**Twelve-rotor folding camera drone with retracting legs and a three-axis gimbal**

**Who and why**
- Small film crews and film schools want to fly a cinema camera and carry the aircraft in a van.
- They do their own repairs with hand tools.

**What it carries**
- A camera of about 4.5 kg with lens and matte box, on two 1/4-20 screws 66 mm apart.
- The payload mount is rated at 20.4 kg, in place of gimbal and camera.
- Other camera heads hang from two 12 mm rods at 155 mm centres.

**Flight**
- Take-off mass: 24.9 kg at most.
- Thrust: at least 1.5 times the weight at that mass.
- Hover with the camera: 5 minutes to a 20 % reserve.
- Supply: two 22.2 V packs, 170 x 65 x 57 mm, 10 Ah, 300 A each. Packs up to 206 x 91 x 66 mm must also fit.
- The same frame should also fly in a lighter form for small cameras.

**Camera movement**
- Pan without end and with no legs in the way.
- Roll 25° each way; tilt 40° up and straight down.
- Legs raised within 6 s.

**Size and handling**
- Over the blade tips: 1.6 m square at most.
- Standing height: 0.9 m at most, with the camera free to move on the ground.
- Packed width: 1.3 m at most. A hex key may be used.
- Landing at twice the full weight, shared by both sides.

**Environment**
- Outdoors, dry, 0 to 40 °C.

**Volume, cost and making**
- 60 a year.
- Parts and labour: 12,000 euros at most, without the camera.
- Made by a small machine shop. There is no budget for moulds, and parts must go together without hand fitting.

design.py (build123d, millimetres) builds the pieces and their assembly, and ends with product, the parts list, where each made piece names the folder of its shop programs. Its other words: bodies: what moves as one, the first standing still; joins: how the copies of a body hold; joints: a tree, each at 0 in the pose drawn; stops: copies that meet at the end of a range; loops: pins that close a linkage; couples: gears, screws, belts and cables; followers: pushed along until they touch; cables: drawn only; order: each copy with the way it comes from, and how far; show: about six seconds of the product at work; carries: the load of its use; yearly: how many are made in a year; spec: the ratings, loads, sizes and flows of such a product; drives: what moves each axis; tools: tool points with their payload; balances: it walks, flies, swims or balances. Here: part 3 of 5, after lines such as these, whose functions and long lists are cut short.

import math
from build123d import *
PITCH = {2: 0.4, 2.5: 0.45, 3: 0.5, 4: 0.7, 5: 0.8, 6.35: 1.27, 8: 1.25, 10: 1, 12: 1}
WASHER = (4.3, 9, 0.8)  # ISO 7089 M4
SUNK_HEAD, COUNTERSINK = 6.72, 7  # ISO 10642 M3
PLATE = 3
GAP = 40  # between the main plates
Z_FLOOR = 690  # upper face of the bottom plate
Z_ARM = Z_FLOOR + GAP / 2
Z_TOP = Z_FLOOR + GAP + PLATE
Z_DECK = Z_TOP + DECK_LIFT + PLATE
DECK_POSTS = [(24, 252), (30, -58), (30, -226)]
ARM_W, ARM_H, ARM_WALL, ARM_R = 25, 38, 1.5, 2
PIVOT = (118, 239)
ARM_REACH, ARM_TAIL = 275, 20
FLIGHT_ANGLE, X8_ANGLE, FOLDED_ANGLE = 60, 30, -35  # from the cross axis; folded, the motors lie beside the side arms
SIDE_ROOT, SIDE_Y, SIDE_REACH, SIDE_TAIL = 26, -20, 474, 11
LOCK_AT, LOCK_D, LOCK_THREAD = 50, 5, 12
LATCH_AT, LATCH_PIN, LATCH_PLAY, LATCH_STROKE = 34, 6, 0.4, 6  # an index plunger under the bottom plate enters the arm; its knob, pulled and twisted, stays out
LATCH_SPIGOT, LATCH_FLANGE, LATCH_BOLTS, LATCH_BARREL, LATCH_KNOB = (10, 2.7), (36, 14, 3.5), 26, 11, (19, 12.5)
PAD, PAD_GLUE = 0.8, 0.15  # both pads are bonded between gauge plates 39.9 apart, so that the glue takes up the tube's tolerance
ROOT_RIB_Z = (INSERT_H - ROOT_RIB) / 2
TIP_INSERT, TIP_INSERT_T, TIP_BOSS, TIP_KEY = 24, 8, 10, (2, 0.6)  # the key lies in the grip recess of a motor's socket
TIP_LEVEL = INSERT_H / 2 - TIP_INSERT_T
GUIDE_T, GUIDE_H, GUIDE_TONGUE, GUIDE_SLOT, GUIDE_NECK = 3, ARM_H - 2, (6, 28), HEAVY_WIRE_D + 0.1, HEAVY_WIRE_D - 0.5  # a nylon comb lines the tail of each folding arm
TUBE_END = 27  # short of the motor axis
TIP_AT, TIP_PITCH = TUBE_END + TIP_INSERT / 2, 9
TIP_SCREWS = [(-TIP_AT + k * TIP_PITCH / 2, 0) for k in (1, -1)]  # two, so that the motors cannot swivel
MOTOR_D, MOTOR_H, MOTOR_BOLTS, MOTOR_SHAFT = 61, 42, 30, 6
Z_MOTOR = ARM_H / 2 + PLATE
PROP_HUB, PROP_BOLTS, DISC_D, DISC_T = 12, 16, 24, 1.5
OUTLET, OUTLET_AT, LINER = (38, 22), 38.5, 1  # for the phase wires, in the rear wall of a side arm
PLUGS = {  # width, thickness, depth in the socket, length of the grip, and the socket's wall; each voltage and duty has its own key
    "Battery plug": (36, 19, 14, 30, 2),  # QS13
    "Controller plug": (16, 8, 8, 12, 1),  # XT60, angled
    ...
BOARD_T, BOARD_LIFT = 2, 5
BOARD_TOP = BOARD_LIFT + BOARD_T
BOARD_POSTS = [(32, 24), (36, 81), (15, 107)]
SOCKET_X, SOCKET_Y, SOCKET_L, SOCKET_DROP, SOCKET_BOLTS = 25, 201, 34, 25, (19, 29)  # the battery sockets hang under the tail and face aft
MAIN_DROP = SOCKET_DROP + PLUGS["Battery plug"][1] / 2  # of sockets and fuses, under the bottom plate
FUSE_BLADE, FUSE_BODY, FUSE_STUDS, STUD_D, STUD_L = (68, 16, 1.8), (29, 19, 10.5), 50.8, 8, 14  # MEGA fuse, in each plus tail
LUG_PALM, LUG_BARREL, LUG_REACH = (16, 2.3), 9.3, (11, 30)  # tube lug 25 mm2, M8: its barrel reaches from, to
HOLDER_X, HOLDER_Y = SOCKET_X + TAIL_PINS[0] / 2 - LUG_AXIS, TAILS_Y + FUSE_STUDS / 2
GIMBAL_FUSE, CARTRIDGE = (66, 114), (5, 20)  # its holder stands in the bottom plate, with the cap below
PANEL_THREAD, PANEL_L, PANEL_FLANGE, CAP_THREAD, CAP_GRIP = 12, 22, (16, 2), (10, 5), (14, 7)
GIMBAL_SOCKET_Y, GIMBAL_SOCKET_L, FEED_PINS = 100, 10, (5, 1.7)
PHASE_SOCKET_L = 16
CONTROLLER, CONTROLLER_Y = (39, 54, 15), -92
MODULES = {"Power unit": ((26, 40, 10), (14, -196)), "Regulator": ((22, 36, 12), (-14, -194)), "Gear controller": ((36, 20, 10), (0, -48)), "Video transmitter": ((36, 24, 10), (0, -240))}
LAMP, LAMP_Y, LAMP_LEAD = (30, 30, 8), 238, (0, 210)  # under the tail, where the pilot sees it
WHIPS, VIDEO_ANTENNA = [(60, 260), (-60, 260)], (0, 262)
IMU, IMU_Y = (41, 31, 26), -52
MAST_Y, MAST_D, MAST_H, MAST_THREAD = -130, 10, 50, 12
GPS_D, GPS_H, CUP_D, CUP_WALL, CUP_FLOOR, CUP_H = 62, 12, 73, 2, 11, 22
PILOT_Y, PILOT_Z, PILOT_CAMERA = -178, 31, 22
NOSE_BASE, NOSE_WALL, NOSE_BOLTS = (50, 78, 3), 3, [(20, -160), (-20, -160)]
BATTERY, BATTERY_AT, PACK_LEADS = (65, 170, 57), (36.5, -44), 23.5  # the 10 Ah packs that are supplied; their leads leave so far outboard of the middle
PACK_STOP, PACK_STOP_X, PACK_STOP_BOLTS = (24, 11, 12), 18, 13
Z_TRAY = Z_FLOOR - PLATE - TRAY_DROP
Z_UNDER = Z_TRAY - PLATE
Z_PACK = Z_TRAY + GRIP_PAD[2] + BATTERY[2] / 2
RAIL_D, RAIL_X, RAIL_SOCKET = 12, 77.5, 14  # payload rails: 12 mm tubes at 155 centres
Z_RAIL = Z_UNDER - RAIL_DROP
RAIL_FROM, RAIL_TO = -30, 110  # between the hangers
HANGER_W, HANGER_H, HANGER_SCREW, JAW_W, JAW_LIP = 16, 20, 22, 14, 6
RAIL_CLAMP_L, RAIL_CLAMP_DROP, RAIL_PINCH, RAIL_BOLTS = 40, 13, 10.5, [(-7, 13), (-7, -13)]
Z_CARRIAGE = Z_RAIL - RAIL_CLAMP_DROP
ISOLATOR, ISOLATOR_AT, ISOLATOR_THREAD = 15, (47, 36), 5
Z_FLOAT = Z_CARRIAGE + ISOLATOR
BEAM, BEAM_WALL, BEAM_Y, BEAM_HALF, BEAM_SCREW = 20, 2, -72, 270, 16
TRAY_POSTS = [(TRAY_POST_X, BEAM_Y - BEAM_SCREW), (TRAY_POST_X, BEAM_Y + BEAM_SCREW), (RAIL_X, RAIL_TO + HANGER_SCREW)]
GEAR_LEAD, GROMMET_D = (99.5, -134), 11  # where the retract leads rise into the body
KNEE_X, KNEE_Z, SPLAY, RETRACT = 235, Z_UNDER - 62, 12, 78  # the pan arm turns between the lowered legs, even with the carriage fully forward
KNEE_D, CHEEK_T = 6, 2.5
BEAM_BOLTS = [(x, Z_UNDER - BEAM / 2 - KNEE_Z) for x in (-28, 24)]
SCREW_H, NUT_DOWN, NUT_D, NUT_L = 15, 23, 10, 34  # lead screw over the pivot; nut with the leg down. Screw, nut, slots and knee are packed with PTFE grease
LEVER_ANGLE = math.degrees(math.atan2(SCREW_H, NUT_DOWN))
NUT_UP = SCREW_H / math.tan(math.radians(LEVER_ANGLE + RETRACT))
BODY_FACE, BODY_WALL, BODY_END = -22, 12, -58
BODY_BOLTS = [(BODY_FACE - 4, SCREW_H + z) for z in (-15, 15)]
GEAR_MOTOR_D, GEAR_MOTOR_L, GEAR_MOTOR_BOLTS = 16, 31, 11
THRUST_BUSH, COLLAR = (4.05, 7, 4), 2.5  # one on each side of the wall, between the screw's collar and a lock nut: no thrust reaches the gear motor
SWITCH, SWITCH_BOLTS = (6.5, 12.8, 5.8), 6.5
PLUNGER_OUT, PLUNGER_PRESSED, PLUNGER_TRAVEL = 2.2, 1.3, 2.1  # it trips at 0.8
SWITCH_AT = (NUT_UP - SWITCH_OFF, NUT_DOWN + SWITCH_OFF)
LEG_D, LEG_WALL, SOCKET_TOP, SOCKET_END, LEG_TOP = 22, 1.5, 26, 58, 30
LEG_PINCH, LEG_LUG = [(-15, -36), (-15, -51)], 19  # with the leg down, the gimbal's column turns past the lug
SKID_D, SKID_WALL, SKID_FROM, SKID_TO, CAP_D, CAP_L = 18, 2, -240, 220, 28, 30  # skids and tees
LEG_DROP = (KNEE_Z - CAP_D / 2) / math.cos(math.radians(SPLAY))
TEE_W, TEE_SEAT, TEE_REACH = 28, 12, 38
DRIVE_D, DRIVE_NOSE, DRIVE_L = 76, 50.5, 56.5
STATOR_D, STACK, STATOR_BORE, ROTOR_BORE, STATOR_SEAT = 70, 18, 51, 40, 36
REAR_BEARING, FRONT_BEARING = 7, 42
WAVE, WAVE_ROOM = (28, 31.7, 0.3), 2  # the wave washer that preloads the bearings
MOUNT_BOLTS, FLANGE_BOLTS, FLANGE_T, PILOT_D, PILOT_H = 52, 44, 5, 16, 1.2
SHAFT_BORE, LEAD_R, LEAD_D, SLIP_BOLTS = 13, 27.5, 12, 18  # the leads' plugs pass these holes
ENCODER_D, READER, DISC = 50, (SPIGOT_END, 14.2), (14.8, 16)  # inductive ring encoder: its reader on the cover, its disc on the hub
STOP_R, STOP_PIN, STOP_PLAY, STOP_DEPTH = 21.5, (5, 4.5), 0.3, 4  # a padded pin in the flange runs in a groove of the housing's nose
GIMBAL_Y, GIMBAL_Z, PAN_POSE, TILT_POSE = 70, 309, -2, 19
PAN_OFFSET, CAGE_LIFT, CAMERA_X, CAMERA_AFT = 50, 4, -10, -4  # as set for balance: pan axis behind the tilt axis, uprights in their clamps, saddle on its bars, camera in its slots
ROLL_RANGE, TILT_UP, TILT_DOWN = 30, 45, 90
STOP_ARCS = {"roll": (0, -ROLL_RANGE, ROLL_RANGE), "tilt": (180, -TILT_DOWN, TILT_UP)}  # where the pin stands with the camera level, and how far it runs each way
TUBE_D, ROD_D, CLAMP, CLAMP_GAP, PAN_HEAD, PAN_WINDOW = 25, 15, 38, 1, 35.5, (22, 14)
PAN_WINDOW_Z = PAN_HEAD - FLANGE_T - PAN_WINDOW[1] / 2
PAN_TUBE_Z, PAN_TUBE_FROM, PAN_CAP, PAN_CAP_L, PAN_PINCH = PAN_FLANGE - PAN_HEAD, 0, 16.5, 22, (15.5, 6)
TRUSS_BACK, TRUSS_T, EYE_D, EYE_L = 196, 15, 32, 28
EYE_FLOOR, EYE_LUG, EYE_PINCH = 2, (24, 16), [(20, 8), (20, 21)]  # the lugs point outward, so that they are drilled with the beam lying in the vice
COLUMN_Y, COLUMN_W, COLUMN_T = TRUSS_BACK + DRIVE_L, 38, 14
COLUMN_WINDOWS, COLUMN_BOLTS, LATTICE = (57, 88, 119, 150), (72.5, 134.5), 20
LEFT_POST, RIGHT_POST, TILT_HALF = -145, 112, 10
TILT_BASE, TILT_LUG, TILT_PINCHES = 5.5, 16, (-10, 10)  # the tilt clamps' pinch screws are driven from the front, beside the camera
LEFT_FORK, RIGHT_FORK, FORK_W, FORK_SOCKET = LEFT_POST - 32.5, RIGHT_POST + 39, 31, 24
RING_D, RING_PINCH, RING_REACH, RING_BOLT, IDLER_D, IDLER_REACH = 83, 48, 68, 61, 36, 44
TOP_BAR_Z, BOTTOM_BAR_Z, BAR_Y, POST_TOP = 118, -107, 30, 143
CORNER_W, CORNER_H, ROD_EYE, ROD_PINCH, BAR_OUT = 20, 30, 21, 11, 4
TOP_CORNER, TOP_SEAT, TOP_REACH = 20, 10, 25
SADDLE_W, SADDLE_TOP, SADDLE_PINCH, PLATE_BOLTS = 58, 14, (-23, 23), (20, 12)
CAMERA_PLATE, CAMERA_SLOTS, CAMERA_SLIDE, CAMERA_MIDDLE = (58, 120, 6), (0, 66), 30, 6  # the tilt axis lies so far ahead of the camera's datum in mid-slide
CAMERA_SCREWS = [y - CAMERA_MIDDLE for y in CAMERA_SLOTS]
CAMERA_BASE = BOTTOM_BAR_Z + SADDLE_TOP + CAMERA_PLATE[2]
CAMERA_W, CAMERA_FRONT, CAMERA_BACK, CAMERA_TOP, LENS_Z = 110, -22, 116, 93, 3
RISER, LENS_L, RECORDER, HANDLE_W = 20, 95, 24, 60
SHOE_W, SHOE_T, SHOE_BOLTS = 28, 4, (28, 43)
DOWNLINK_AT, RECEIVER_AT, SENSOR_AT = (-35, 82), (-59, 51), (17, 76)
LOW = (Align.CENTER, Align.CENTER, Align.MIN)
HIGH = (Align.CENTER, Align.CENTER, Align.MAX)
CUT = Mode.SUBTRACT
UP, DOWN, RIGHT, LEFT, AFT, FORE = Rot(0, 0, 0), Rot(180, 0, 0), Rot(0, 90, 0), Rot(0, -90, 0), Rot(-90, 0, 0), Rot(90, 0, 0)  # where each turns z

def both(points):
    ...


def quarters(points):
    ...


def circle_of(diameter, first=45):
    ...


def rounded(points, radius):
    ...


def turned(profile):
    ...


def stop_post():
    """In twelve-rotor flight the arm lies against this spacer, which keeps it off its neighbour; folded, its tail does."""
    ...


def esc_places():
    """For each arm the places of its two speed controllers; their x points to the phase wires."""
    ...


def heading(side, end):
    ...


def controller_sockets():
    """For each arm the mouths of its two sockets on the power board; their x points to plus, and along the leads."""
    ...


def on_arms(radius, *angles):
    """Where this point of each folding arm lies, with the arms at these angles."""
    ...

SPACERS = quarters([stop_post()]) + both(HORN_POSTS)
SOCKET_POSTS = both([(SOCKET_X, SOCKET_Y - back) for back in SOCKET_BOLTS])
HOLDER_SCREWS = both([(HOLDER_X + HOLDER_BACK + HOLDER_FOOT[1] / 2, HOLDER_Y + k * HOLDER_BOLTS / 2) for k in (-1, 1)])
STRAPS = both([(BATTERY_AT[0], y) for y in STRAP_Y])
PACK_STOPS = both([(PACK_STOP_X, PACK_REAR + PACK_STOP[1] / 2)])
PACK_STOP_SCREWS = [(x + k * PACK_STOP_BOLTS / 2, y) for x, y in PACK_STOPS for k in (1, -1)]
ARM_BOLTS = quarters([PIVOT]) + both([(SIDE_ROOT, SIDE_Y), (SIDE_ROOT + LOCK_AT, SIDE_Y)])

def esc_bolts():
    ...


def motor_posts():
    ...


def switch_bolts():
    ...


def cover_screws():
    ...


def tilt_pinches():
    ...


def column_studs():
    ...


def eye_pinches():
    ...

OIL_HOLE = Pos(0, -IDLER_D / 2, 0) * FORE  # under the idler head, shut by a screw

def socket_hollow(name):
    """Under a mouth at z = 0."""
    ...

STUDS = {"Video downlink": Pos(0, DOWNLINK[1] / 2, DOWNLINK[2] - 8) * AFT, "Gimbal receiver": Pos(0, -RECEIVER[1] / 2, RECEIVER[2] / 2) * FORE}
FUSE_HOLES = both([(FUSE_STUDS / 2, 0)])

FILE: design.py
def make_camera_body(ports):
    half, long, middle = CAMERA_W / 2, CAMERA_BACK - CAMERA_FRONT, (CAMERA_BACK + CAMERA_FRONT) / 2
    front = Pos(0, CAMERA_FRONT, LENS_Z) * FORE
    with BuildPart() as camera:
        with Locations((0, middle, CAMERA_TOP)):
            Box(CAMERA_W, long, CAMERA_TOP - CAMERA_BASE - RISER, align=HIGH)
        chamfer(camera.edges().filter_by(Axis.Y) + camera.edges().filter_by(Axis.X).group_by(Axis.Z)[-1], 6)
        with Locations((0, sum(CAMERA_SCREWS) / 2, CAMERA_BASE)):
            Box(CAMERA_PLATE[0], 90, RISER, align=LOW)
        with BuildSketch(Plane.XZ.offset(-CAMERA_FRONT - 4)):
            add(rounded([(half - 6, -64), (half + RECORDER, -62), (half + RECORDER, 54), (half + 12, 56), (half - 6, 81)], 3))  # recorder module
        extrude(amount=-95)
        with Locations(front * Pos(half + 11, 36, -4)):
            Cylinder(9, 4, align=LOW)
            Cylinder(7, 4, align=LOW, mode=CUT)
            Cylinder(5.5, 5, align=LOW)  # record button in its ring
        with Locations(*[Pos(half + RECORDER, CAMERA_FRONT + 18, z) * RIGHT for z in (14, -8, -24)]):
            Cylinder(4, 3, align=LOW)  # side buttons
        with Locations(front * Pos(0, 70)):
            with GridLocations(9, 1, 11, 1):
                Box(4.5, 9, 8, mode=CUT)  # fan grille, lower row
        with Locations(*[front * Pos(x, 84) for x in (-41, -32, -23, 23, 32, 41)]):
            Box(4.5, 10, 12, mode=CUT)  # upper row
        with Locations(front * Pos(0, 58)):
            Box(CAMERA_W, 1, 1.6, mode=CUT)  # seam over the mount's plate
        with Locations(*[front * Pos(x, y) for x, y in quarters([(41, 47)])]):
            Cylinder(3, 1.5, align=LOW)  # screws of the mount
        with Locations(front):
            Cylinder(48, 5, align=LOW)
            with Locations((0, 0, 5)):
                Cylinder(50, 3, align=LOW)  # flange of the lens mount
        with Locations(*[Pos(0, y, CAMERA_BASE) * DOWN for y in CAMERA_SCREWS]):
            Cylinder(6.35 / 2, 9, align=HIGH, mode=CUT)  # 1/4-20 UNC
        with Locations(*[(0, y, CAMERA_TOP) for y in SHOE_BOLTS]):
            Cylinder(2, 8, align=HIGH, mode=CUT)
        add([port * socket_hollow(name) for name, port in ports], mode=CUT)
    return camera.part


def make_side_handle():
    side, front = -CAMERA_W / 2, CAMERA_FRONT - 2
    with BuildPart() as handle:
        with BuildSketch(Plane.XY.offset(CAMERA_BASE + 4)):
            with Locations((side, front + 37)):
                RectangleRounded(HANDLE_W, 74, 16, align=(Align.MAX, Align.CENTER))
        extrude(amount=140)
        with Locations(Pos(side - HANDLE_W, front + 37, CAMERA_BASE + 4) * Rot(0, 60, 0)):
            Box(60, 74, 16, mode=CUT)  # the heel of the grip
        with Locations(*[(side - x, front + y, CAMERA_BASE + 144) for x, y in ((38, 23), (14, 37))]):
            Cylinder(7, 4, align=LOW)  # dials
        with Locations(*[(side - 45, front, CAMERA_BASE + z) for z in range(22, 110, 16)]):
            Box(32, 14, 2, mode=CUT)  # grooves of the grip
        with Locations((side - 26, front, CAMERA_BASE + 4)):
            Box(1.5, 3, 140, align=LOW, mode=CUT)  # seam beside the grip
        with BuildSketch(Plane.XZ.offset(-front - 4)):
            with Locations((side - 38, CAMERA_BASE + 128)):
                RectangleRounded(18, 14, 4)  # record button
            with Locations((side - 15, CAMERA_BASE + 124), (side - 46, CAMERA_BASE + 112)):
                Circle(3.5)  # user buttons
        extrude(amount=6)
    return handle.part


def make_mount_ring():
    """It draws the flanges of lens and camera together."""
    with BuildPart() as ring:
        revolve(turned([(48, 0), (55, 0), (55, 11), (54, 12), (44, 12), (44, 10), (50, 10), (50, 5), (48, 5)]), Axis.Z)
    return ring.part


def make_lens():
    barrel = [(0, 8), (50, 8), (50, 10), (44, 10), (44, 22), (47, 24), (47, 48), (44, 50), (44, 58), (47, 60)]
    front = [(r, LENS_L - back) for r, back in ((47, 12), (46, 12), (46, 8), (47, 8), (47, 0), (43, 0), (38, 6), (33, 6), (33, 7.6), (34, 8), (34, 12), (0, 12))]
    with BuildPart() as lens:
        revolve(turned(barrel + front), Axis.Z)
    return lens.part


def make_lens_glass():
    with BuildPart() as glass:
        with BuildSketch(Plane.XZ):
            with BuildLine():
                Polyline((34, LENS_L - 8), (34, LENS_L - 12), (0, LENS_L - 12), (0, LENS_L - 2))
                RadiusArc((0, LENS_L - 2), (34, LENS_L - 8), 100)
            make_face()
        revolve(axis=Axis.Z)
    return glass.part


def make_matte_box():
    with BuildPart() as shade:
        with Locations((0, 0, LENS_L - 12)):
            Cylinder(52, 12, align=LOW)
            Cylinder(46, 12, align=LOW, mode=CUT)
        with Locations((0, 0, LENS_L)):
            Cylinder(47, 8, align=HIGH, mode=CUT)
        with Locations((0, 0, LENS_L)):
            Box(132, 104, 12, align=LOW)  # filter stage
        for wall, mode in ((0, Mode.ADD), (6, CUT)):
            for height, wide, high in ((12, 116 - 3 * wall, 92 - 2 * wall), (42, 164 - wall, 110 - wall)):
                with BuildSketch(Plane.XY.offset(LENS_L + height)):
                    Rectangle(wide, high)
            loft(mode=mode)
        with Locations((0, 0, LENS_L)):
            Box(90, 70, 12, align=LOW, mode=CUT)
        with Locations((0, 0, LENS_L + 7)):
            Box(98, 78, 5, align=LOW, mode=CUT)  # step round the filter's window
        with Locations(*both([(66, 0)])):
            with Locations((0, 0, LENS_L + 6)):
                Box(3, 104, 1.5, mode=CUT)  # between the two filter trays
        with Locations(*[Pos(66, y, LENS_L + 6) * RIGHT for y in (-20, -38)]):
            Cylinder(4, 16, align=LOW)  # knobs that lock the trays
        with Locations((0, 54, LENS_L + 42)):
            Box(150, 4, 8, align=HIGH)  # rail for a top flag
    return shade.part


# ---------------------------------------------------------------- where everything goes

BUTTONS = [(2.5, 8), (3, 8), (3, 12), (3, 16), (3, 20), (3, 25), (3, 35), (4, 8), (4, 10), (4, 12), (4, 16), (4, 20), (4, 35), (4, 40), (4, 45)]
CAPS = [(2, 5), (2, 8), (2, 16), (3, 10), (3, 16), (3, 20), (3, 25), (3, 40)]
places, bodies = {}, {"frame": []}
joins, joints, drives, stops, loops, couples, followers, cables = ([] for _ in range(8))


def put(piece, body, *wheres):
    """Places copies of a piece on a body, and gives their names."""
    known = places.setdefault(piece, [])
    names = [f"{piece}-{len(known) + k + 1}" for k in range(len(wheres))]
    known.extend(wheres)
    bodies.setdefault(body, []).extend(names)
    return names


def copies(piece, shape):
    return [where * shape for where in places[piece]]


def spot(where, *point):
    return [round(v, 3) for v in (where * Pos(*point or (0, 0, 0))).position]


def way(where, x=0, y=0, z=1):
    return [round(v, 6) + 0 for v in (where * Pos(x, y, z)).position - where.position]


def step(names, towards, travel=60):
    return {"put": names, "from": list(towards), "travel": travel}


def fit(piece, body, *wheres, travel=None):
    """Places screws or nuts, and gives the steps that bring each in along its own axis."""
    by_way = {}
    for name, where in zip(put(piece, body, *wheres), wheres):
        by_way.setdefault(tuple(way(where)), []).append(name)
    return [step(names, towards, travel or float(piece.rpartition("x")[2]) + 2) for towards, names in by_way.items()]


def button(size, length, body, *wheres):
    return fit(f"Button screw M{size}x{length}", body, *wheres)


def cap(size, length, body, *wheres):
    return fit(f"Cap screw M{size}x{length}", body, *wheres)


def at(where, points, z, facing=UP):
    return [where * Pos(x, y, z) * facing for x, y in points]


def group(name, steps, towards, travel):
    return [{"group": name, "steps": steps}, step([f"@{name}"], towards, travel)]


def join(how, one, *others):
    joins.extend([one, other, how] for other in others)


def hinge(name, on, where, **more):
    joints.append({"name": name, "type": "hinge", "on": on, "moves": name, "at": spot(where), "axis": way(where), **more})


def route(body, where, *corners):
    return [(body, Vector(spot(where, *corner))) for corner in corners]


def cable(diameter, colour, corners, bend=4):
    """A lead that runs straight from corner to corner, and rounds each at so many diameters where there is room."""
    legs = [b - a for (_, a), (_, b) in zip(corners, corners[1:])]
    wants = [0, *(bend * diameter * math.tan(math.radians(a.get_angle(b)) / 2) for a, b in zip(legs, legs[1:])), 0]
    shares = [min(1, leg.length / (a + b)) if a + b else 1 for leg, a, b in zip(legs, wants, wants[1:])]
    through = []
    for k, (body, corner) in enumerate(corners):
        cut = wants[k] * min(shares[max(k - 1, 0) : k + 1])
        for leg, side in [(legs[k - 1], -1)] * (k > 0) + [(legs[min(k, len(legs) - 1)], 1)] * (k < len(legs)):
            point = corner + leg.normalized() * side * cut
            if not through or (point - Vector(through[-1][1])).length > 0.5:
                through.append([body, [round(v, 2) for v in point], [round(v, 4) for v in leg.normalized()]])
    cables.append({"d": diameter, "finish": f"{colour} rubber", "through": through})


WORLD = Location()
FLOOR = Pos(0, 0, Z_FLOOR)
Z_SOCKET = Z_FLOOR - PLATE - MAIN_DROP
GIMBAL_SOCKET = FLOOR * Pos(0, GIMBAL_SOCKET_Y, BOARD_LIFT - GIMBAL_SOCKET_L) * DOWN
ARMS = {  # name: (its pivot, reach, blade angles of the upper and the lower propeller as they stand)
    "front right": (Pos(PIVOT[0], -PIVOT[1], Z_ARM) * Rot(0, 0, heading(1, -1)), ARM_REACH, (40, 48)),
    "front left": (Pos(-PIVOT[0], -PIVOT[1], Z_ARM) * Rot(0, 0, heading(-1, -1)), ARM_REACH, (-32, -29)),
    "rear right": (Pos(PIVOT[0], PIVOT[1], Z_ARM) * Rot(0, 0, heading(1, 1)), ARM_REACH, (-41, -40)),
    "rear left": (Pos(-PIVOT[0], PIVOT[1], Z_ARM) * Rot(0, 0, heading(-1, 1)), ARM_REACH, (37, 36)),
    "right": (Pos(SIDE_ROOT, SIDE_Y, Z_ARM), SIDE_REACH, (-67, -97)),
    "left": (Pos(-SIDE_ROOT, SIDE_Y, Z_ARM) * Rot(0, 0, 180), SIDE_REACH, (-76, -80)),
}
FOLDING = [name for name in ARMS if " " in name]
UNLOCKED = 21 * 360  # a lock screw is out of its arm
FOLD = FOLDED_ANGLE - FLIGHT_ANGLE
LEVELS = {"upper": UP, "lower": DOWN}
ROTOR = {"rated": 0.9, "peak": 1.25, "speed": 48000}  # at 43 A, and at the controller's limit of 60 A; 8000 rpm under load
FULL_THROTTLE = {"diagonal": (58, 50), "side": (39, 33)}  # the most amps that the upper and the lower propeller of an arm ask of their motors


def arm_body(name):
    return f"{name} arm" if name in FOLDING else "frame"


def motor_socket(name, level):
    """The mouth of a motor's socket, in the end of its arm."""
    root, reach, _ = ARMS[name]
    return root * Pos(reach - TUBE_END, 0) * LEVELS[level] * Pos(0, 0, TIP_LEVEL - PLUGS["Phase plug"][1] / 2) * RIGHT * Rot(0, 0, 90)


def add_rotor(name, level):
    """A motor on its plate; gives the steps for that, and those for its propeller."""
    root, reach, angles = ARMS[name]
    body, rotor, facing = arm_body(name), f"{name} {level} rotor", LEVELS[level]
    base = root * Pos(reach, 0) * facing * Pos(0, 0, Z_MOTOR)
    hub = Pos(spot(base, 0, 0, MOTOR_H + PROP_HUB / 2)) * Rot(0, 0, angles[level == "lower"])
    seat = hub * facing * Pos(0, 0, PROP_HUB / 2)
    plate = put("Motor plate", body, base * Pos(0, 0, -PLATE))
    fixed = put("Motor base", body, base) + put("Motor stator", body, base) + put("Motor bearings", body, base)
    bell = put("Motor bell", rotor, seat * Pos(0, 0, -PROP_HUB - MOTOR_H))
    motor = [step(plate, way(base)), step(fixed + bell, way(base)), *button(4, 8, body, *at(base, circle_of(MOTOR_BOLTS), -PLATE, DOWN))]
    prop = put(f"{level.title()}{' side' * (body == 'frame')} propeller", rotor, hub)
    last = [step(prop, way(base), 15), step(put("Clamp disc", rotor, seat), way(base), 10), *button(3, 20, rotor, *at(seat, both([(PROP_BOLTS / 2, 0)]), DISC_T))]
    hinge(rotor, body, Pos(spot(base)) * facing)
    drives.append({"joint": rotor, "by": [fixed[1], bell[0]], **ROTOR})
    return group(f"{name} {level} motor", motor, way(base), 30), last


def add_arm(name):
    """An arm with both motors; gives the steps that build it, and those for its propellers. A side arm's two looms are drawn in before its insert."""
    root, reach, _ = ARMS[name]
    body, tip, outward = arm_body(name), root * Pos(reach, 0), way(root, 1, 0, 0)
    boom = put("Side arm" if body == "frame" else "Diagonal arm", body, root * (DOWN if name == "left" else UP))
    insert = put("Side insert" if body == "frame" else "Root insert", body, root)
    pads = put("Wear pad", body, *[root * facing * Pos(0, 0, ARM_H / 2 + PAD_GLUE) for facing in LEVELS.values()])
    join("glue", boom[0], *insert, *pads)
    steps, plugs = [step(boom, (0, 0, 1)), step(insert, way(root, -1, 0, 0), 95), step(pads[:1], (0, 0, 1), 5), step(pads[1:], (0, 0, -1), 5)], []
    blocks = put("Tip insert", body, *[tip * facing * Pos(-TIP_AT, 0, TIP_LEVEL) for facing in LEVELS.values()])
    join("glue", boom[0], *blocks)
    steps.append(step(blocks, outward, 30))
    for level, facing in LEVELS.items():
        socket = put("Phase socket", body, motor_socket(name, level))
        plugs += put("Phase plug", body, motor_socket(name, level))
        join("press", socket[0], plugs[-1])
        if level == "lower":
            sponge = put("Socket pad", body, tip * Pos(-TUBE_END - PHASE_SOCKET_L / 2, 0, PLUGS["Phase plug"][1] - TIP_LEVEL))
            join("glue", *socket, *sponge)
            steps.append({"group": f"{name} socket", "steps": [step(socket, (0, 0, 1)), step(sponge, (0, 0, 1), 5)]})
            socket = [f"@{name} socket"]
        steps.append({"put": socket, "path": [way(root * facing, 0, 0, -TIP_KEY[1]), way(root, 25, 0, 0)]})
    if body == "frame":
        liner = put("Arm liner", body, Pos(spot(root, OUTLET_AT, 0, 0)) * Pos(0, ARM_W / 2) * AFT)
        join("glue", boom[0], liner[0])
        steps.append(step(liner, (0, 1, 0), 5))
    else:
        steps += [step(put("Loom guide", body, root), way(root, -1, 0, 0), 10), *button(3, 8, body, root * Pos(-ARM_TAIL - GUIDE_T, 0, ROOT_RIB_Z) * LEFT)]
    (upper, upper_prop), (lower, lower_prop) = add_rotor(name, "upper"), add_rotor(name, "lower")
    fasten = lambda facing: button(4, 12, body, *at(tip * facing, TIP_SCREWS, Z_MOTOR)) + button(3, 8, body, *at(tip * facing, motor_posts(), Z_MOTOR))
    steps += [*lower, step(put("Motor post", body, *at(tip, motor_posts(), -ARM_H / 2)), (0, 0, 1), 45), *fasten(DOWN), *upper, *fasten(UP), step(plugs, outward, 10)]
    return group(f"{name} boom", steps, (0, 0, 1), 140), upper_prop + lower_prop


def feathered(name):
    """How far both propellers of an arm turn so that, with the arms folded, all blades lie side by side."""
    root, _, angles = ARMS[name]
    x, y, _ = root.position
    along = math.copysign(FOLD, x * y) if name in FOLDING else 0
    return {f"{name} {level} rotor": ((along - angle) * turn) % 180 for level, angle, turn in zip(LEVELS, angles, (1, -1))}


def released(name):
    """What goes before the folding of an arm."""
    return {f"{name} lock": UNLOCKED, f"{name} latch": LATCH_STROKE, **feathered(name), **feathered(name.split()[1])}


def add_latch(name):
    """Only this plunger clicks, and it is seated for twelve rotors: the arm passes the eight-rotor position freely."""
    seat, body = ARMS[name][0] * Pos(LATCH_AT, 0, -GAP / 2 - PLATE), f"{name} latch"
    latch = put("Latch sleeve", "frame", seat) + put("Latch pin", body, seat)
    joints.append({"name": body, "type": "slide", "on": "frame", "moves": body, "at": spot(seat), "axis": [0, 0, -1], "range": [0, LATCH_STROKE], "holds_by": latch})
    heads = at(seat, both([(LATCH_BOLTS / 2, 0)]), PLATE - (COUNTERSINK - SUNK_HEAD) / 2)
    return [step(latch, (0, 0, -1), 15), *fit("Countersunk screw M3x8", "frame", *heads)]


def add_fold(name):
    """The hinge of a diagonal arm, from its stop in flight to the side arm, with its lock."""
    # For eight rotors the side arms come off, the latches move to their second seats, and plugs and lock screws change holes.
    root = ARMS[name][0]
    body, lock = arm_body(name), f"{name} lock"
    x, y, _ = root.position
    seat = root * Pos(LOCK_AT, 0, GAP / 2 + PLATE)
    screw = put("Lock screw", lock, seat * Rot(0, 0, 90))
    joints.append({"name": lock, "type": "screw", "on": body, "moves": lock, "at": spot(seat), "axis": [0, 0, 1], "pitch": PITCH[LOCK_D], "range": [0, UNLOCKED], "comes_out": True})
    hinge(body, "frame", root * (UP if x * y > 0 else DOWN), range=[FOLD, 0], after=released(name), holds_by=[screw[0], "Top plate-1"])
    boom = next(n for n in bodies[body] if n.startswith("Diagonal arm"))
    spacer = SPACERS.index(tuple(math.copysign(*pair) for pair in zip(stop_post(), (x, y)))) + 1
    stops.extend({"joint": body, "at": end, "between": [boom, f"Body spacer-{spacer}"]} for end in (FOLD, 0))
    return [step(screw, (0, 0, 1), 20)]


def battery_socket(side):
    """The mouth of a battery socket; its key, at the minus end, lies inboard."""
    return Pos(side * SOCKET_X, SOCKET_Y, Z_SOCKET) * AFT * Rot(0, 0, 90 - side * 90)


def fuse_holder(side):
    return Pos(side * HOLDER_X, HOLDER_Y, Z_SOCKET) * FORE * Rot(0, side * 90, 0)


def fuse_lugs(side):
    """The lug of the board's tail points up, and that of the socket's aft."""
    return [fuse_holder(side) * Pos(end * side * FUSE_STUDS / 2, 0, FUSE_BLADE[2]) * Rot(0, 0, turn) for end, turn in ((-1, 0), (1, -side * 90))]


def add_fuses():
    """The packs' fuses go on their studs from the sides, and the gimbal's into its holder from below; each is changed the same way."""
    steps = []
    for k, side in enumerate((1, -1)):
        holder, out = fuse_holder(side), (side, 0, 0)
        steps += [step(put("Pack fuse", "frame", holder), out, 25), step(put("Cable lug", "frame", *fuse_lugs(side)), out, 25)]
        steps += fit("Flange nut M8", "frame", *at(holder, FUSE_HOLES, FUSE_BLADE[2] + LUG_PALM[1]), travel=14)
        cover = put("Fuse cover", "frame", holder)
        join("snap", cover[0], f"Fuse holder-{k + 1}")
        steps.append(step(cover, out, 30))
    panel = Pos(*GIMBAL_FUSE, Z_FLOOR - PLATE)
    mouth = panel * Pos(0, 0, -PANEL_FLANGE[1])
    steps += [step(put("Panel fuse holder", "frame", panel), (0, 0, -1), 25), *fit("Panel nut", "frame", panel * Pos(0, 0, PLATE), travel=22)]
    return steps + [step(put("Gimbal fuse", "frame", mouth), (0, 0, -1), 22), step(put("Fuse cap", "frame", mouth), (0, 0, -1), 8)]


def add_power():
    """The power board with its sockets, and the fuses and battery sockets in its tails."""
    under = Z_FLOOR - PLATE
    steps = [step(put("Socket post", "frame", *at(WORLD, SOCKET_POSTS, under - SOCKET_DROP)), (0, 0, -1)), *button(3, 8, "frame", *at(FLOOR, SOCKET_POSTS, 0))]
    steps += [*button(3, 16, "frame", *at(WORLD, both(BOARD_POSTS), under, DOWN)), step(put("Board spacer", "frame", *at(FLOOR, both(BOARD_POSTS), 0)), (0, 0, 1))]
    holders = [step(put("Fuse holder", "frame", fuse_holder(1), fuse_holder(-1)), (0, 0, -1)), *button(4, 8, "frame", *at(FLOOR, HOLDER_SCREWS, 0))]
    board = put("Power board", "frame", FLOOR * Pos(0, 0, BOARD_LIFT))
    above = put("Controller socket", "frame", *[where for pair in controller_sockets().values() for where in pair])
    below = put("Gimbal socket", "frame", GIMBAL_SOCKET)
    join("solder", board[0], *above, *below)
    steps += holders + group("power", [step(board, (0, 0, 1)), step(above, (0, 0, 1), 10), step(below, (0, 0, -1), 10)], (0, 0, 1), 70)
    steps += [*fit("Lock nut M3", "frame", *at(FLOOR, both(BOARD_POSTS), BOARD_TOP), travel=10), step(put("Battery socket", "frame", battery_socket(1), battery_socket(-1)), (0, 0, -1), 30)]
    return steps + button(3, 25, "frame", *at(WORLD, SOCKET_POSTS, under - SOCKET_DROP - PLUGS["Battery plug"][1], DOWN)) + add_fuses()


def add_body():
    """The bottom plate with all that stands on it; gives their steps, and those for the propellers."""
    under = Z_FLOOR - PLATE
    steps = [step(put("Bottom plate", "frame", Pos(0, 0, under)), (0, 0, 1))]
    steps += [step(put("Tray post", "frame", *at(WORLD, both(TRAY_POSTS), Z_TRAY)), (0, 0, -1)), *button(4, 10, "frame", *at(FLOOR, both(TRAY_POSTS), 0))]
    spacers = put("Body spacer", "frame", *at(FLOOR, SPACERS + both(DECK_POSTS), 0))
    controllers = put("Speed controller", "frame", *[where for pair in esc_places().values() for where in pair])
    steps += [step(spacers + controllers, (0, 0, 1)), *button(3, 8, "frame", *at(WORLD, SPACERS + both(DECK_POSTS) + esc_bolts(), under, DOWN))]
    grommets = put("Grommet", "frame", *at(FLOOR, [*both([GEAR_LEAD]), LAMP_LEAD], 0))
    join("glue", "Bottom plate-1", *grommets)
    steps += [step(grommets, (0, 0, 1), 8), *add_power()]
    taped = put("Flight controller", "frame", FLOOR * Pos(0, CONTROLLER_Y)) + [put(name, "frame", FLOOR * Pos(*where))[0] for name, (_, where) in MODULES.items()]
    lamp = put("Status lamp", "frame", Pos(0, LAMP_Y, under) * DOWN)
    join("glue", "Bottom plate-1", *taped, *lamp)  # foam tape
    jacks = put("Antenna jack", "frame", *at(FLOOR, [*WHIPS, VIDEO_ANTENNA], 0))
    antennas = put("Whip antenna", "frame", *at(WORLD, WHIPS, under, DOWN)) + put("Video antenna", "frame", *at(WORLD, [VIDEO_ANTENNA], under, DOWN))
    steps += [step(taped, (0, 0, 1)), step(lamp, (0, 0, -1), 20), step(jacks, (0, 0, 1), 15), step(antennas, (0, 0, -1), 10)]
    props = []
    for name in FOLDING:
        steps += add_latch(name)
    for name in ARMS:
        arm, last = add_arm(name)
        steps += arm
        props += last
    return steps, props


def add_top():
    """Pivots, top plate, locks, and the deck with antenna and pilot camera."""
    under, top, deck = Z_FLOOR - PLATE, Pos(0, 0, Z_TOP), Pos(0, 0, Z_DECK)
    steps = [step(put("Pivot post", "frame", *[root * Pos(0, 0, -GAP / 2) for root, _, _ in ARMS.values()]), (0, 0, 1), 45)]
    steps.append(step(put("Top plate", "frame", top * Pos(0, 0, -PLATE)), (0, 0, 1)))
    steps += button(4, 12, "frame", *at(top, ARM_BOLTS[:-2], 0), *at(WORLD, ARM_BOLTS[:-2], under, DOWN))
    steps += button(4, 16, "frame", *at(top, ARM_BOLTS[-2:], 0), *at(WORLD, ARM_BOLTS[-2:], under, DOWN))
    steps += button(3, 8, "frame", *at(top, SPACERS, 0))
    blanks = put("Blanking plug", "frame", *at(top, on_arms(LOCK_AT, X8_ANGLE), 0))
    join("press", "Top plate-1", *blanks)
    steps.append(step(blanks, (0, 0, 1), 5))
    for name in FOLDING:
        steps += add_fold(name)

    mast_top, eye = deck * Pos(0, MAST_Y, MAST_H), deck * Pos(0, PILOT_Y, PILOT_Z)
    spine = [step(put("Spine deck", "frame", deck * Pos(0, 0, -PLATE)), (0, 0, 1)), step(put("Nose mount", "frame", deck), (0, 0, 1))]
    spine += button(3, 12, "frame", *at(deck, NOSE_BOLTS, -PLATE, DOWN)) + fit("Lock nut M3", "frame", *at(deck, NOSE_BOLTS, NOSE_BASE[2]), travel=10)
    spine += [step(put("Antenna mast", "frame", deck * Pos(0, MAST_Y)), (0, 0, 1)), *button(4, 12, "frame", deck * Pos(0, MAST_Y, -PLATE) * DOWN)]
    spine += [step(put("Antenna cup", "frame", mast_top), (0, 0, 1)), *button(4, 12, "frame", mast_top * Pos(0, 0, 3))]
    spine += [step(put("Satellite antenna", "frame", mast_top * Pos(0, 0, CUP_FLOOR)), (0, 0, 1)), step(put("Inertial unit", "frame", deck * Pos(0, IMU_Y)), (0, 0, 1))]
    spine += [step(put("Pilot camera", "frame", eye), (0, -1, 0)), *button(3, 8, "frame", *[eye * side * Pos(0, 0, PILOT_CAMERA / 2 + 0.1 + NOSE_WALL) for side in (LEFT, RIGHT)])]
    join("glue", "Satellite antenna-1", "Antenna cup-1")  # foam tape
    join("glue", "Inertial unit-1", "Spine deck-1")  # foam tape
    steps += [step(put("Deck spacer", "frame", *at(top, both(DECK_POSTS), 0)), (0, 0, 1)), *group("spine", spine, (0, 0, 1), 60), *button(3, 20, "frame", *at(deck, both(DECK_POSTS), 0))]
    return steps


def add_drive(name, on, fixed, moving, **more):
    """One gimbal drive: fixed places its housing, moving its shaft."""
    stator = fixed * Pos(0, 0, STATOR_SEAT) * DOWN
    out, back = way(fixed), way(fixed, 0, 0, -1)
    housing, cover = put("Drive housing", on, fixed), put("Drive cover", on, fixed)
    shaft, hub = put("Drive shaft", name, moving), put("Rotor hub", name, moving)
    motor = put("Torque stator", on, stator) + put("Torque windings", on, stator) + put("Torque rotor", name, stator)
    reader, disc = put("Encoder reader", on, fixed * Pos(0, 0, READER[0])), put("Encoder disc", name, moving * Pos(0, 0, DISC[0]))
    front, rear = [put("Drive bearing outer", on, fixed * Pos(0, 0, z)) + put("Drive bearing inner", name, moving * Pos(0, 0, z)) for z in (FRONT_BEARING, REAR_BEARING)]
    clip = put("Circlip", name, moving * Pos(0, 0, REAR_BEARING - 1.2))
    join("glue", housing[0], motor[0])
    join("glue", hub[0], motor[2], disc[0], shaft[0])
    join("glue", housing[0], front[0])
    spring = put("Wave washer", on, fixed * Pos(0, 0, REAR_BEARING - WAVE_ROOM))  # it preloads the rear outer ring, which slides in the cover
    join("press", shaft[0], front[1], rear[1])
    bushes = put("Lead bush", on, fixed * Pos(0, LEAD_R)) + (put("Centre bush", on, fixed) if name == "roll" else [])  # split, and fitted round the leads
    join("glue", cover[0], *reader, *bushes)
    join("snap", clip[0], shaft[0])
    joints.append({"name": name, "type": "hinge", "on": on, "moves": name, "at": spot(fixed), "axis": out, **more})
    drives.append({"joint": name, "by": [motor[0], motor[2]], "rated": 1.25, "peak": 2, "speed": 150 if name == "pan" else 100})  # 0.5 N m/A and 3.8 ohm; the controller allows 4 A
    spindle = [step(shaft, out, 55)]
    if name in STOP_ARCS:
        pin = put("Stop pin", name, moving * Pos(STOP_R, 0, DRIVE_L - FLANGE_T) * DOWN)
        stops.extend({"joint": name, "at": end, "between": [pin[0], housing[0]]} for end in more["range"])
        spindle = group(f"{name} shaft", [*spindle, step(pin, back, 6)], out, 55)
    steps = [step(housing, back), step(front, back, 55), *spindle, step(hub, back, 45), step(motor, back, 45), step(disc, back, 20), step(rear, back, 20), step(clip, back, 10), step(spring, back, 10)]
    steps += [*group(f"{name} cover", [step(cover, back), step(reader, out, 10)], back, 20), step(bushes, back, 12)]
    return steps + button(2.5, 8, on, *[fixed * screw for screw in cover_screws()])


GIMBAL = Pos(0, GIMBAL_Y, GIMBAL_Z)
PAN = GIMBAL * Rot(0, 0, PAN_POSE) * Pos(0, -PAN_OFFSET)
CAGE = PAN * Rot(-TILT_POSE, 0, 0)
LIFTED = CAGE * Pos(0, 0, CAGE_LIFT)
CAMERA_AT = LIFTED * Pos(CAMERA_X, CAMERA_MIDDLE + CAMERA_AFT)
PAN_DRIVE = Pos(0, GIMBAL_Y, Z_FLOAT) * DOWN
ROLL_DRIVE = PAN * Pos(0, COLUMN_Y, 0) * FORE

TILT_X = RIGHT_POST + TILT_HALF + DRIVE_L
TILT_DRIVE = PAN * Pos(TILT_X, 0, 0) * LEFT
GEAR_UP = (NUT_DOWN - NUT_UP) / PITCH[4] * 360
SLIDE = [RAIL_FROM + RAIL_CLAMP_L / 2 - GIMBAL_Y, RAIL_TO - RAIL_CLAMP_L / 2 - GIMBAL_Y]


def add_carriage():
    """Rails, carriage, isolators and the pan drive, built aside."""
    deck, floating = Pos(0, GIMBAL_Y, Z_CARRIAGE), Pos(0, GIMBAL_Y, Z_FLOAT)
    pan = add_drive("pan", "slide", PAN_DRIVE, PAN_DRIVE * Rot(0, 0, -PAN_POSE))
    pan += [step(put("Slip ring", "slide", PAN_DRIVE) + put("Slip ring rotor", "pan", PAN_DRIVE), (0, 0, 1), 45), *cap(2, 5, "slide", *at(floating, both([(SLIP_BOLTS / 2, 0)]), 2))]
    pan += [step(put("Floating plate", "slide", floating), (0, 0, 1)), *button(4, 10, "slide", *at(floating, circle_of(MOUNT_BOLTS), PLATE))]
    washed = lambda seats: fit("Washer M4", "slide", *seats, travel=5) + button(4, 8, "slide", *[seat * Pos(0, 0, WASHER[2]) for seat in seats])
    sides = [Pos(side * RAIL_X, GIMBAL_Y, Z_RAIL) * Rot(0, 0, 90 - side * 90) for side in (1, -1)]
    clamps = put("Rail clamp", "slide", *sides)
    steps = [step(put("Carriage plate", "slide", deck * Pos(0, 0, -PLATE)), (0, 0, 1)), step(clamps + put("Isolator", "slide", *at(deck, quarters([ISOLATOR_AT]), 0)), (0, 0, 1))]
    steps += button(3, 8, "slide", *[screw for side in sides for screw in at(side, RAIL_BOLTS, -RAIL_CLAMP_DROP - PLATE, DOWN)]) + washed(at(deck, quarters([ISOLATOR_AT]), -PLATE, DOWN))
    steps += group("pan drive", pan, (0, 0, 1), 80) + washed(at(floating, quarters([ISOLATOR_AT]), PLATE))
    rails = put("Rail", "frame", *at(WORLD, both([(RAIL_X, RAIL_FROM - RAIL_SOCKET)]), Z_RAIL, AFT))
    front = put("Front hanger", "frame", Pos(RAIL_X, RAIL_FROM, Z_RAIL)) + put("Left front hanger", "frame", Pos(-RAIL_X, RAIL_FROM, Z_RAIL))
    rear = put("Rear hanger", "frame", *at(WORLD, both([(RAIL_X, RAIL_TO)]), Z_RAIL, Rot(0, 0, 180)))
    for rail, *ends in zip(rails, front, rear):
        join("glue", rail, *ends)
    join("glue", "Cross beam-1", *front)
    steps += [step(rails, (0, 1, 0), 100), step(front, (0, -1, 0), 20), step(rear, (0, 1, 0), 20), *fit("Slide screw", "slide", *[side * Pos(RAIL_PINCH, 0, -RAIL_CLAMP_DROP - PLATE) * DOWN * Rot(0, 0, 90) for side in sides], travel=28)]
    joints.append({"name": "slide", "type": "slide", "on": "frame", "moves": "slide", "at": [0, GIMBAL_Y, Z_RAIL], "axis": [0, 1, 0], "range": SLIDE, "holds_by": [clamps[0], rails[0]]})
    stops.extend({"joint": "slide", "at": end, "between": [clamps[0], hangers[0]]} for end, hangers in zip(SLIDE, (front, rear)))
    return steps


def knee(side):
    """The upright and the leaning frame of a retract; their x points outboard."""
    upright = Pos(side * KNEE_X, BEAM_Y, KNEE_Z) * Rot(0, 0, 90 - side * 90)
    return upright, upright * Rot(0, -SPLAY, 0)


def add_retract(side, hand):
    """A retract on its end of the beam; gives its steps, and those for its leg."""
    upright, lean = knee(side)
    leg, nut, screw = f"{hand} leg", f"{hand} lead nut", f"{hand} lead screw"
    outside, motor_face = BEAM / 2 + CHEEK_T, lean * Pos(BODY_FACE - BODY_WALL, 0, SCREW_H) * RIGHT
    near, far, outboard = way(upright, 0, -1, 0), way(upright, 0, 1, 0), way(lean, 1, 0, 0)
    motor = put("Gear motor", "frame", motor_face) + put("Lead screw", screw, motor_face)
    traveller = put("Lead nut", nut, lean * Pos(NUT_DOWN, 0, SCREW_H) * FORE)
    trunnion = put("Trunnion", leg, lean)
    cheeks = put("Retract cheek", "frame", upright * Pos(0, -BEAM / 2, 0) * FORE, upright * Pos(0, outside, 0) * FORE)
    faces = [lean * Pos(0, -outside, 0) * FORE, lean * Pos(0, outside, 0) * AFT * Rot(0, 0, 180)]
    on_face = lambda k, points, z=0: [faces[k] * Pos(x * (1 - 2 * k), y, z) for x, y in points]
    steps = [step(put("Retract body", "frame", lean), near), step(put("Thrust bush", "frame", motor_face * Pos(0, 0, COLLAR)), way(lean, -1, 0, 0), 35), step(motor, way(lean, -1, 0, 0), 100)]
    steps += cap(2, 16, "frame", *at(motor_face, both([(GEAR_MOTOR_BOLTS / 2, 0)]), BODY_WALL))
    thrust = motor_face * Pos(0, 0, BODY_WALL)
    steps += [step(put("Thrust bush", "frame", thrust), outboard, 55), *fit("Lock nut M4", screw, thrust * Pos(0, 0, THRUST_BUSH[2]), travel=50)]
    steps += group(f"{hand} lever", [step(trunnion, near), step(traveller, near, 30)], outboard, 25)
    steps += [step(cheeks[:1], near, 20), step(cheeks[1:], far, 20), *button(3, 12, "frame", *on_face(0, BODY_BOLTS), *on_face(1, BODY_BOLTS))]
    steps += fit("Knee bolt", "frame", faces[0], travel=40) + fit("Lock nut M5", "frame", faces[1], travel=15)
    aft = side > 0
    switches = [where * Rot(0, 0, 180 * (k + aft)) for k, where in enumerate(on_face(aft, [(x, SCREW_H) for x in SWITCH_AT]))]
    cases = put("End switch", "frame", *switches)
    for k, (end, where) in enumerate(zip(("up", "down"), switches)):
        name, pressed = f"{hand} {end} switch", k * PLUNGER_PRESSED
        cases += put("Switch plunger", name, where * Pos(-pressed, 0, 0))
        joints.append({"name": name, "type": "slide", "on": "frame", "moves": name, "at": spot(where, 0, 0, SWITCH[2] / 2), "axis": way(where, -1, 0, 0), "range": [-pressed, PLUNGER_TRAVEL - pressed]})
        followers.append({"joint": name, "between": [cases[-1], traveller[0]], "toward": -1})
    steps += [step(cases, (0, 1, 0), 20), *cap(2, 8, "frame", *on_face(aft, switch_bolts(), SWITCH[2]))]
    steps = group(f"{hand} retract", steps, (0, 0, -1), 40)
    steps += button(4, 12, "frame", *[upright * Pos(x, 0, z) * facing * Pos(0, 0, outside) for x, z in BEAM_BOLTS for facing in (FORE, AFT)])

    foot = lean * Pos(0, 0, -LEG_DROP) * Rot(0, -90, 0) * Rot(90, 0, 0)
    x, _, z = foot.position
    shin, fitting = put("Leg", leg, lean * Pos(0, 0, TEE_SEAT - LEG_DROP)), put("Skid tee", leg, foot)
    skid = put("Skid", leg, Pos(x, SKID_FROM, z) * AFT)
    caps = put("Skid cap", leg, Pos(x, SKID_FROM - 3, z) * FORE, Pos(x, SKID_TO + 3, z) * AFT)
    join("glue", fitting[0], shin[0], skid[0])
    join("clamp", trunnion[0], shin[0])
    join("glue", skid[0], *caps)
    parts = [step(fitting, (0, 0, 1)), step(shin, way(lean), 35), step(skid, (0, 1, 0), 200), step(caps[:1], (0, -1, 0), 35), step(caps[1:], (0, 1, 0), 35)]
    last = group(f"{hand} foot", parts, way(lean, 0, 0, -1), 40) + cap(3, 25, leg, *[lean * Pos(x, LEG_D / 2 + 3, z) * AFT for x, z in LEG_PINCH])

    hinge(leg, "frame", lean * FORE, range=[0, RETRACT])
    hinge(screw, "frame", motor_face)
    joints.append({"name": nut, "type": "slide", "on": "frame", "moves": nut, "at": spot(lean, NUT_DOWN, 0, SCREW_H), "axis": way(lean, -1, 0, 0), "range": [0, NUT_DOWN - NUT_UP]})
    loops.append({"between": [leg, nut], "type": "slot", "at": spot(lean, NUT_DOWN, 0, SCREW_H), "axis": near, "along": way(lean * Rot(0, -LEVER_ANGLE, 0), 1, 0, 0)})
    couples.append({"follows": nut, "drive": screw, "ratio": PITCH[4] / 360, "between": [traveller[0], motor[1]]})
    drives.append({"joint": screw, "by": motor, "rated": 0.1, "peak": 0.25, "speed": 3000})
    return steps, last


def add_undercarriage():
    """Tray, cross beam, retracts and carriage; gives their steps, and those for the legs."""
    beam, legs = [step(put("Cross beam", "frame", Pos(0, BEAM_Y, Z_UNDER - BEAM / 2)), (0, 0, 1))], []
    for side, hand in ((1, "right"), (-1, "left")):
        core = put("Knee core", "frame", knee(side)[0] * Pos(0, 0, BEAM_BOLTS[0][1]) * FORE)
        join("glue", "Cross beam-1", *core)
        retract, leg = add_retract(side, hand)
        beam += [step(core, (side, 0, 0), 75), *retract]
        legs += leg
    deck, pads = put("Battery tray", "frame", Pos(0, 0, Z_UNDER)), put("Grip pad", "frame", *at(WORLD, STRAPS, Z_TRAY))
    join("glue", *deck, *pads)
    tray = [step(deck, (0, 0, 1)), step(pads + put("Pack stop", "frame", *at(WORLD, PACK_STOPS, Z_TRAY)), (0, 0, 1), 15)]
    tray += button(3, 20, "frame", *at(WORLD, PACK_STOP_SCREWS, Z_UNDER, DOWN)) + fit("Lock nut M3", "frame", *at(WORLD, PACK_STOP_SCREWS, Z_TRAY + PACK_STOP[2]), travel=10)
    steps = [*group("tray", tray, (0, 0, -1), 60), *group("beam", beam, (0, 0, -1), 60), *group("carriage", add_carriage(), (0, 0, -1), 80)]
    steps += button(4, 40, "frame", *at(WORLD, both(TRAY_POSTS[:2]), Z_UNDER - BEAM - JAW_LIP, DOWN))
    return steps + button(4, 35, "frame", *at(WORLD, both(TRAY_POSTS[2:]), Z_UNDER - HANGER_H, DOWN)), legs


def add_pan_arm():
    tube_at, back = PAN * Pos(0, PAN_OFFSET, PAN_TUBE_Z), PAN * Pos(0, COLUMN_Y + COLUMN_T, 0) * FORE
    column, boom = put("Column", "pan", back), put("Pan tube", "pan", PAN * Pos(0, PAN_TUBE_FROM, PAN_TUBE_Z) * AFT)
    head, lid = put("Pan head", "pan", tube_at), put("Pan cap", "pan", tube_at * DOWN)
    join("glue", column[0], boom[0])
    join("clamp", boom[0], head[0], lid[0])
    fore, aft, eye = way(back), way(back, 0, 0, -1), back * Pos(0, PAN_TUBE_Z, EYE_L / 2)
    steps = [step(column, aft), step(boom, fore, 35), *button(4, 45, "pan", eye * RIGHT * Pos(0, 0, COLUMN_W / 2)), *fit("Lock nut M4", "pan", eye * LEFT * Pos(0, 0, COLUMN_W / 2), travel=12)]
    steps += button(3, 8, "pan", *[back * stud for stud in column_studs()])
    steps += [step(put("Radio bracket", "pan", back * Pos(0, 0, -PLATE)), aft), step(put("Gimbal controller", "pan", back * Pos(0, sum(COLUMN_BOLTS) / 2, -PLATE) * DOWN), aft)]
    steps += cap(3, 25, "pan", *at(back, [(0, y) for y in COLUMN_BOLTS], COLUMN_T))
    radios = put("Video downlink", "pan", back * Pos(*DOWNLINK_AT)) + put("Gimbal receiver", "pan", back * Pos(*RECEIVER_AT))
    join("glue", "Radio bracket-1", *radios)  # foam tape
    steps.append(step(radios, fore, 40))
    for unit, stud in STUDS.items():
        steps += fit("Whip antenna", "pan", places[unit][0] * stud, travel=10)
    steps += group("roll drive", add_drive("roll", "pan", ROLL_DRIVE, ROLL_DRIVE, range=[-ROLL_RANGE, ROLL_RANGE]), fore, 40)
    steps += button(4, 20, "pan", *at(back, circle_of(MOUNT_BOLTS), 0, DOWN))
    bush = put("Pan bush", "pan", tube_at * Pos(0, 0, PAN_HEAD - FLANGE_T))
    liner = put("Pan grommet", "pan", tube_at * Pos(0, CLAMP / 2, PAN_WINDOW_Z) * AFT)
    join("glue", head[0], bush[0], liner[0])
    first = [*group("pan head", [step(head, (0, 0, 1)), step(bush, (0, 0, 1), 8), step(liner, aft, 12)], (0, 0, -1), 60), *cap(3, 40, "pan", *at(tube_at, circle_of(FLANGE_BOLTS), CLAMP_GAP / 2, DOWN))]
    return first + group("pan arm", steps, (0, 0, -1), 60) + [step(lid, (0, 0, -1), 30), *button(3, 25, "pan", *at(tube_at, quarters([PAN_PINCH]), -PAN_CAP, DOWN))]


def add_fork():
    """Gives its steps, and those for the pinch screws of its tubes, which follow the cage."""
    truss, fore, right, left = PAN * Pos(0, TRUSS_BACK, 0) * FORE, way(PAN, 0, -1, 0), way(PAN, 1, 0, 0), way(PAN, -1, 0, 0)
    beam = put("Roll beam", "roll", truss)
    tubes = put("Motor fork tube", "roll", truss * Pos(RIGHT_FORK, 0, EYE_FLOOR)) + put("Idler fork tube", "roll", truss * Pos(LEFT_FORK, 0, EYE_FLOOR))
    ring_at, head_at = [PAN * Pos(x, 0, 0) * Rot(90, 90, 0) for x in (RIGHT_FORK, LEFT_FORK)]
    ring, head = put("Motor ring", "roll", ring_at), put("Idler head", "roll", head_at)
    axle_at = CAGE * Pos(LEFT_POST - TILT_HALF, 0, 0) * LEFT
    axle = put("Idler axle", "tilt", axle_at)
    bearing = put("Idler bearing outer", "roll", axle_at * Pos(0, 0, FLANGE_T + 1)) + put("Idler bearing inner", "tilt", axle_at * Pos(0, 0, FLANGE_T + 1))
    for boom, end in zip(tubes, ring + head):
        join("glue", boom, end)
        join("clamp", beam[0], boom)
    join("glue", head[0], bearing[0])
    join("press", axle[0], bearing[1])
    steps = [step(beam, fore), step(tubes, fore, 35), step(ring + head, fore, 30), step(bearing, right, 15), step(axle, right, 20)]
    near, far = [ring_at * facing * Pos(RING_BOLT, 0, FORK_W / 2 - 0.5) for facing in (UP, DOWN)]
    steps += button(3, 35, "roll", far) + fit("Lock nut M3", "roll", near, travel=10) + button(3, 8, "roll", head_at * OIL_HOLE)
    steps += [step(put("Washer M4", "tilt", axle_at * Pos(0, 0, FLANGE_T + 7)), left, 30), *fit("Button screw M4x8", "tilt", axle_at * Pos(0, 0, FLANGE_T + 7 + WASHER[2]), travel=35)]
    steps += group("tilt drive", add_drive("tilt", "roll", TILT_DRIVE, CAGE * Pos(TILT_X, 0, 0) * LEFT * Rot(0, 0, STOP_ARCS["tilt"][0]), range=[-TILT_DOWN - TILT_POSE, TILT_UP - TILT_POSE]), right, 70)
    join("clamp", ring[0], next(n for n in bodies["roll"] if n.startswith("Drive housing")))
    steps += cap(3, 16, "roll", *[ring_at * Pos(-8, RING_PINCH, z) * LEFT for z in (8, -8)])
    return group("fork", steps, fore, 40) + cap(3, 20, "roll", *at(truss, circle_of(FLANGE_BOLTS), TRUSS_T)), cap(3, 16, "roll", *[truss * screw for screw in eye_pinches()])


def add_cage():
    """The tilt cage with its camera. The uprights slide in the tilt clamps, saddle and top clamp on their bars, and the camera in its slots."""
    up, down, right, left, fore = way(CAGE), way(CAGE, 0, 0, -1), way(CAGE, 1, 0, 0), way(CAGE, -1, 0, 0), way(CAGE, 0, -1, 0)
    sides = [Pos(LEFT_POST, 0, 0) * Rot(0, 0, 180), Pos(RIGHT_POST, 0, 0)]
    corners_at, saddle_at = [LIFTED * side * Pos(0, 0, BOTTOM_BAR_Z) for side in sides], LIFTED * Pos(CAMERA_X, 0, BOTTOM_BAR_Z)
    tees_at, stay_at = [LIFTED * side * Pos(0, 0, TOP_BAR_Z) * Rot(0, 0, 180) for side in sides], LIFTED * Pos(CAMERA_X, 0, TOP_BAR_Z)
    saddle, corners = put("Saddle", "tilt", saddle_at), put("Bottom corner", "tilt", *corners_at)
    bars = put("Bottom bar", "tilt", *at(LIFTED, [(LEFT_POST - CORNER_W / 2 - BAR_OUT, side * BAR_Y) for side in (1, -1)], BOTTOM_BAR_Z, RIGHT))
    posts = put("Upright", "tilt", *[where * Pos(0, 0, -CORNER_H / 2) for where in corners_at])
    pinches = lambda where, screws: at(where, [(x, side * (BAR_Y + ROD_PINCH)) for x in screws for side in (1, -1)], -ROD_EYE / 2, DOWN)
    frame = [step(saddle, up), step(bars, right, 190), step(corners[:1], left, 30), step(corners[1:], right, 30), step(posts, up, 35)]
    frame += cap(3, 20, "tilt", *pinches(saddle_at, SADDLE_PINCH), *pinches(corners_at[0], [0]), *pinches(corners_at[1], [0]))
    frame += button(3, 25, "tilt", *[where * RIGHT * Pos(0, 0, CORNER_W / 2) for where in corners_at]) + fit("Lock nut M3", "tilt", *[where * LEFT * Pos(0, 0, CORNER_W / 2) for where in corners_at], travel=12)
    frame += [step(put("Camera plate", "tilt", saddle_at * Pos(0, 0, SADDLE_TOP)), up), *button(4, 10, "tilt", *at(saddle_at, quarters([PLATE_BOLTS]), SADDLE_TOP + CAMERA_PLATE[2] - 2.5))]
    frame.append(step(put("Tilt sensor", "tilt", saddle_at * Pos(*SENSOR_AT, SADDLE_TOP) * DOWN), down, 30))
    join("glue", "Tilt sensor-1", "Camera plate-1")  # foam tape
    for bar in bars:
        join("clamp", bar, saddle[0], *corners)
    seats = [CAGE * side * Rot(0, 90, 0) * Rot(0, 0, turn) for side, turn in zip(sides, (90, -90))]
    barrels = put("Tilt clamp", "tilt", *seats)
    steps = [step(barrels[:1], right, 20), step(barrels[1:], left, 20)]
    steps += fit("Cap screw M3x10", "tilt", *[screw for seat in seats for screw in at(seat, circle_of(FLANGE_BOLTS), TILT_HALF - TILT_BASE, DOWN)], travel=35) + group("cage", frame, down, 180)

    lens_at = CAMERA_AT * Pos(0, CAMERA_FRONT, LENS_Z) * FORE
    body = put("Camera body", "tilt", CAMERA_AT) + put("Side handle", "tilt", CAMERA_AT) + put("Mount ring", "tilt", lens_at) + put("Lens", "tilt", lens_at) + put("Lens glass", "tilt", lens_at) + put("Matte box", "tilt", lens_at)
    steps += [step(body, fore, 200), *fit("Camera screw", "tilt", *at(CAMERA_AT, [(0, y) for y in CAMERA_SCREWS], CAMERA_BASE - CAMERA_PLATE[2], DOWN), travel=45)]
    top_bar, stay, tees = put("Top bar", "tilt", LIFTED * Pos(LEFT_POST + TOP_SEAT, 0, TOP_BAR_Z) * RIGHT), put("Top clamp", "tilt", stay_at), put("Top corner", "tilt", *tees_at)
    bridge = [step(top_bar, up), step(stay, right, 130), step(tees[:1], left, 20), step(tees[1:], right, 20)]
    steps += [{"group": "top bar", "steps": bridge}, {"put": ["@top bar"], "path": [way(CAGE, 0, 0, 38), way(CAGE, 0, -300, 0)]}]
    steps += cap(3, 20, "tilt", *[where * Pos(-ROD_PINCH, TOP_CORNER / 2, 0) * AFT for where in tees_at], stay_at * Pos(0, -ROD_PINCH, ROD_EYE / 2))
    steps += button(4, 10, "tilt", *at(CAMERA_AT, [(0, y) for y in SHOE_BOLTS], CAMERA_TOP + SHOE_T))
    steps += cap(3, 16, "tilt", *[seat * screw for seat in seats for screw in tilt_pinches()])
    join("glue", top_bar[0], *tees)
    join("clamp", top_bar[0], *stay)
    for upright, corner, *clamps in zip(posts, corners, tees, barrels):
        join("glue", upright, corner)
        join("clamp", upright, *clamps)
    return steps


def pack_at(side):
    """The middle of a pack; the left one lies on its back, as its plug does."""
    return Pos(side * BATTERY_AT[0], BATTERY_AT[1], Z_PACK) * Rot(0, 90 - side * 90, 0)


def add_batteries():
    """The gimbal's plug and the open straps; then the packs slide in from the nose against their stops."""
    supply, straps = put("Feed plug", "frame", GIMBAL_SOCKET), put("Battery strap", "frame", *at(WORLD, STRAPS, Z_TRAY))
    join("press", supply[0], "Gimbal socket-1")
    steps = [{"put": supply, "path": [[0, 0, -12], [0, 115, 0], [150, 0, 0]]}, {"put": straps, "in_place": "threaded"}]
    for k, side in enumerate((1, -1)):
        pack, main = put("Battery", "frame", pack_at(side)), put("Battery plug", "frame", battery_socket(side))
        join("tie", *pack, *straps[k::2])  # hook and loop
        join("press", *main, f"Battery socket-{k + 1}")
        steps += [step(pack, (0, -1, 0), 200), step(main, (0, 1, 0), 20)]
    for strap in straps:
        join("tie", strap, "Battery tray-1")
    return steps


airframe, propellers = add_body()
closing = add_top()
undercarriage, legs = add_undercarriage()
pan_arm = add_pan_arm()
fork, fork_screws = add_fork()
gimbal = pan_arm + fork + add_cage() + fork_screws
batteries = add_batteries()
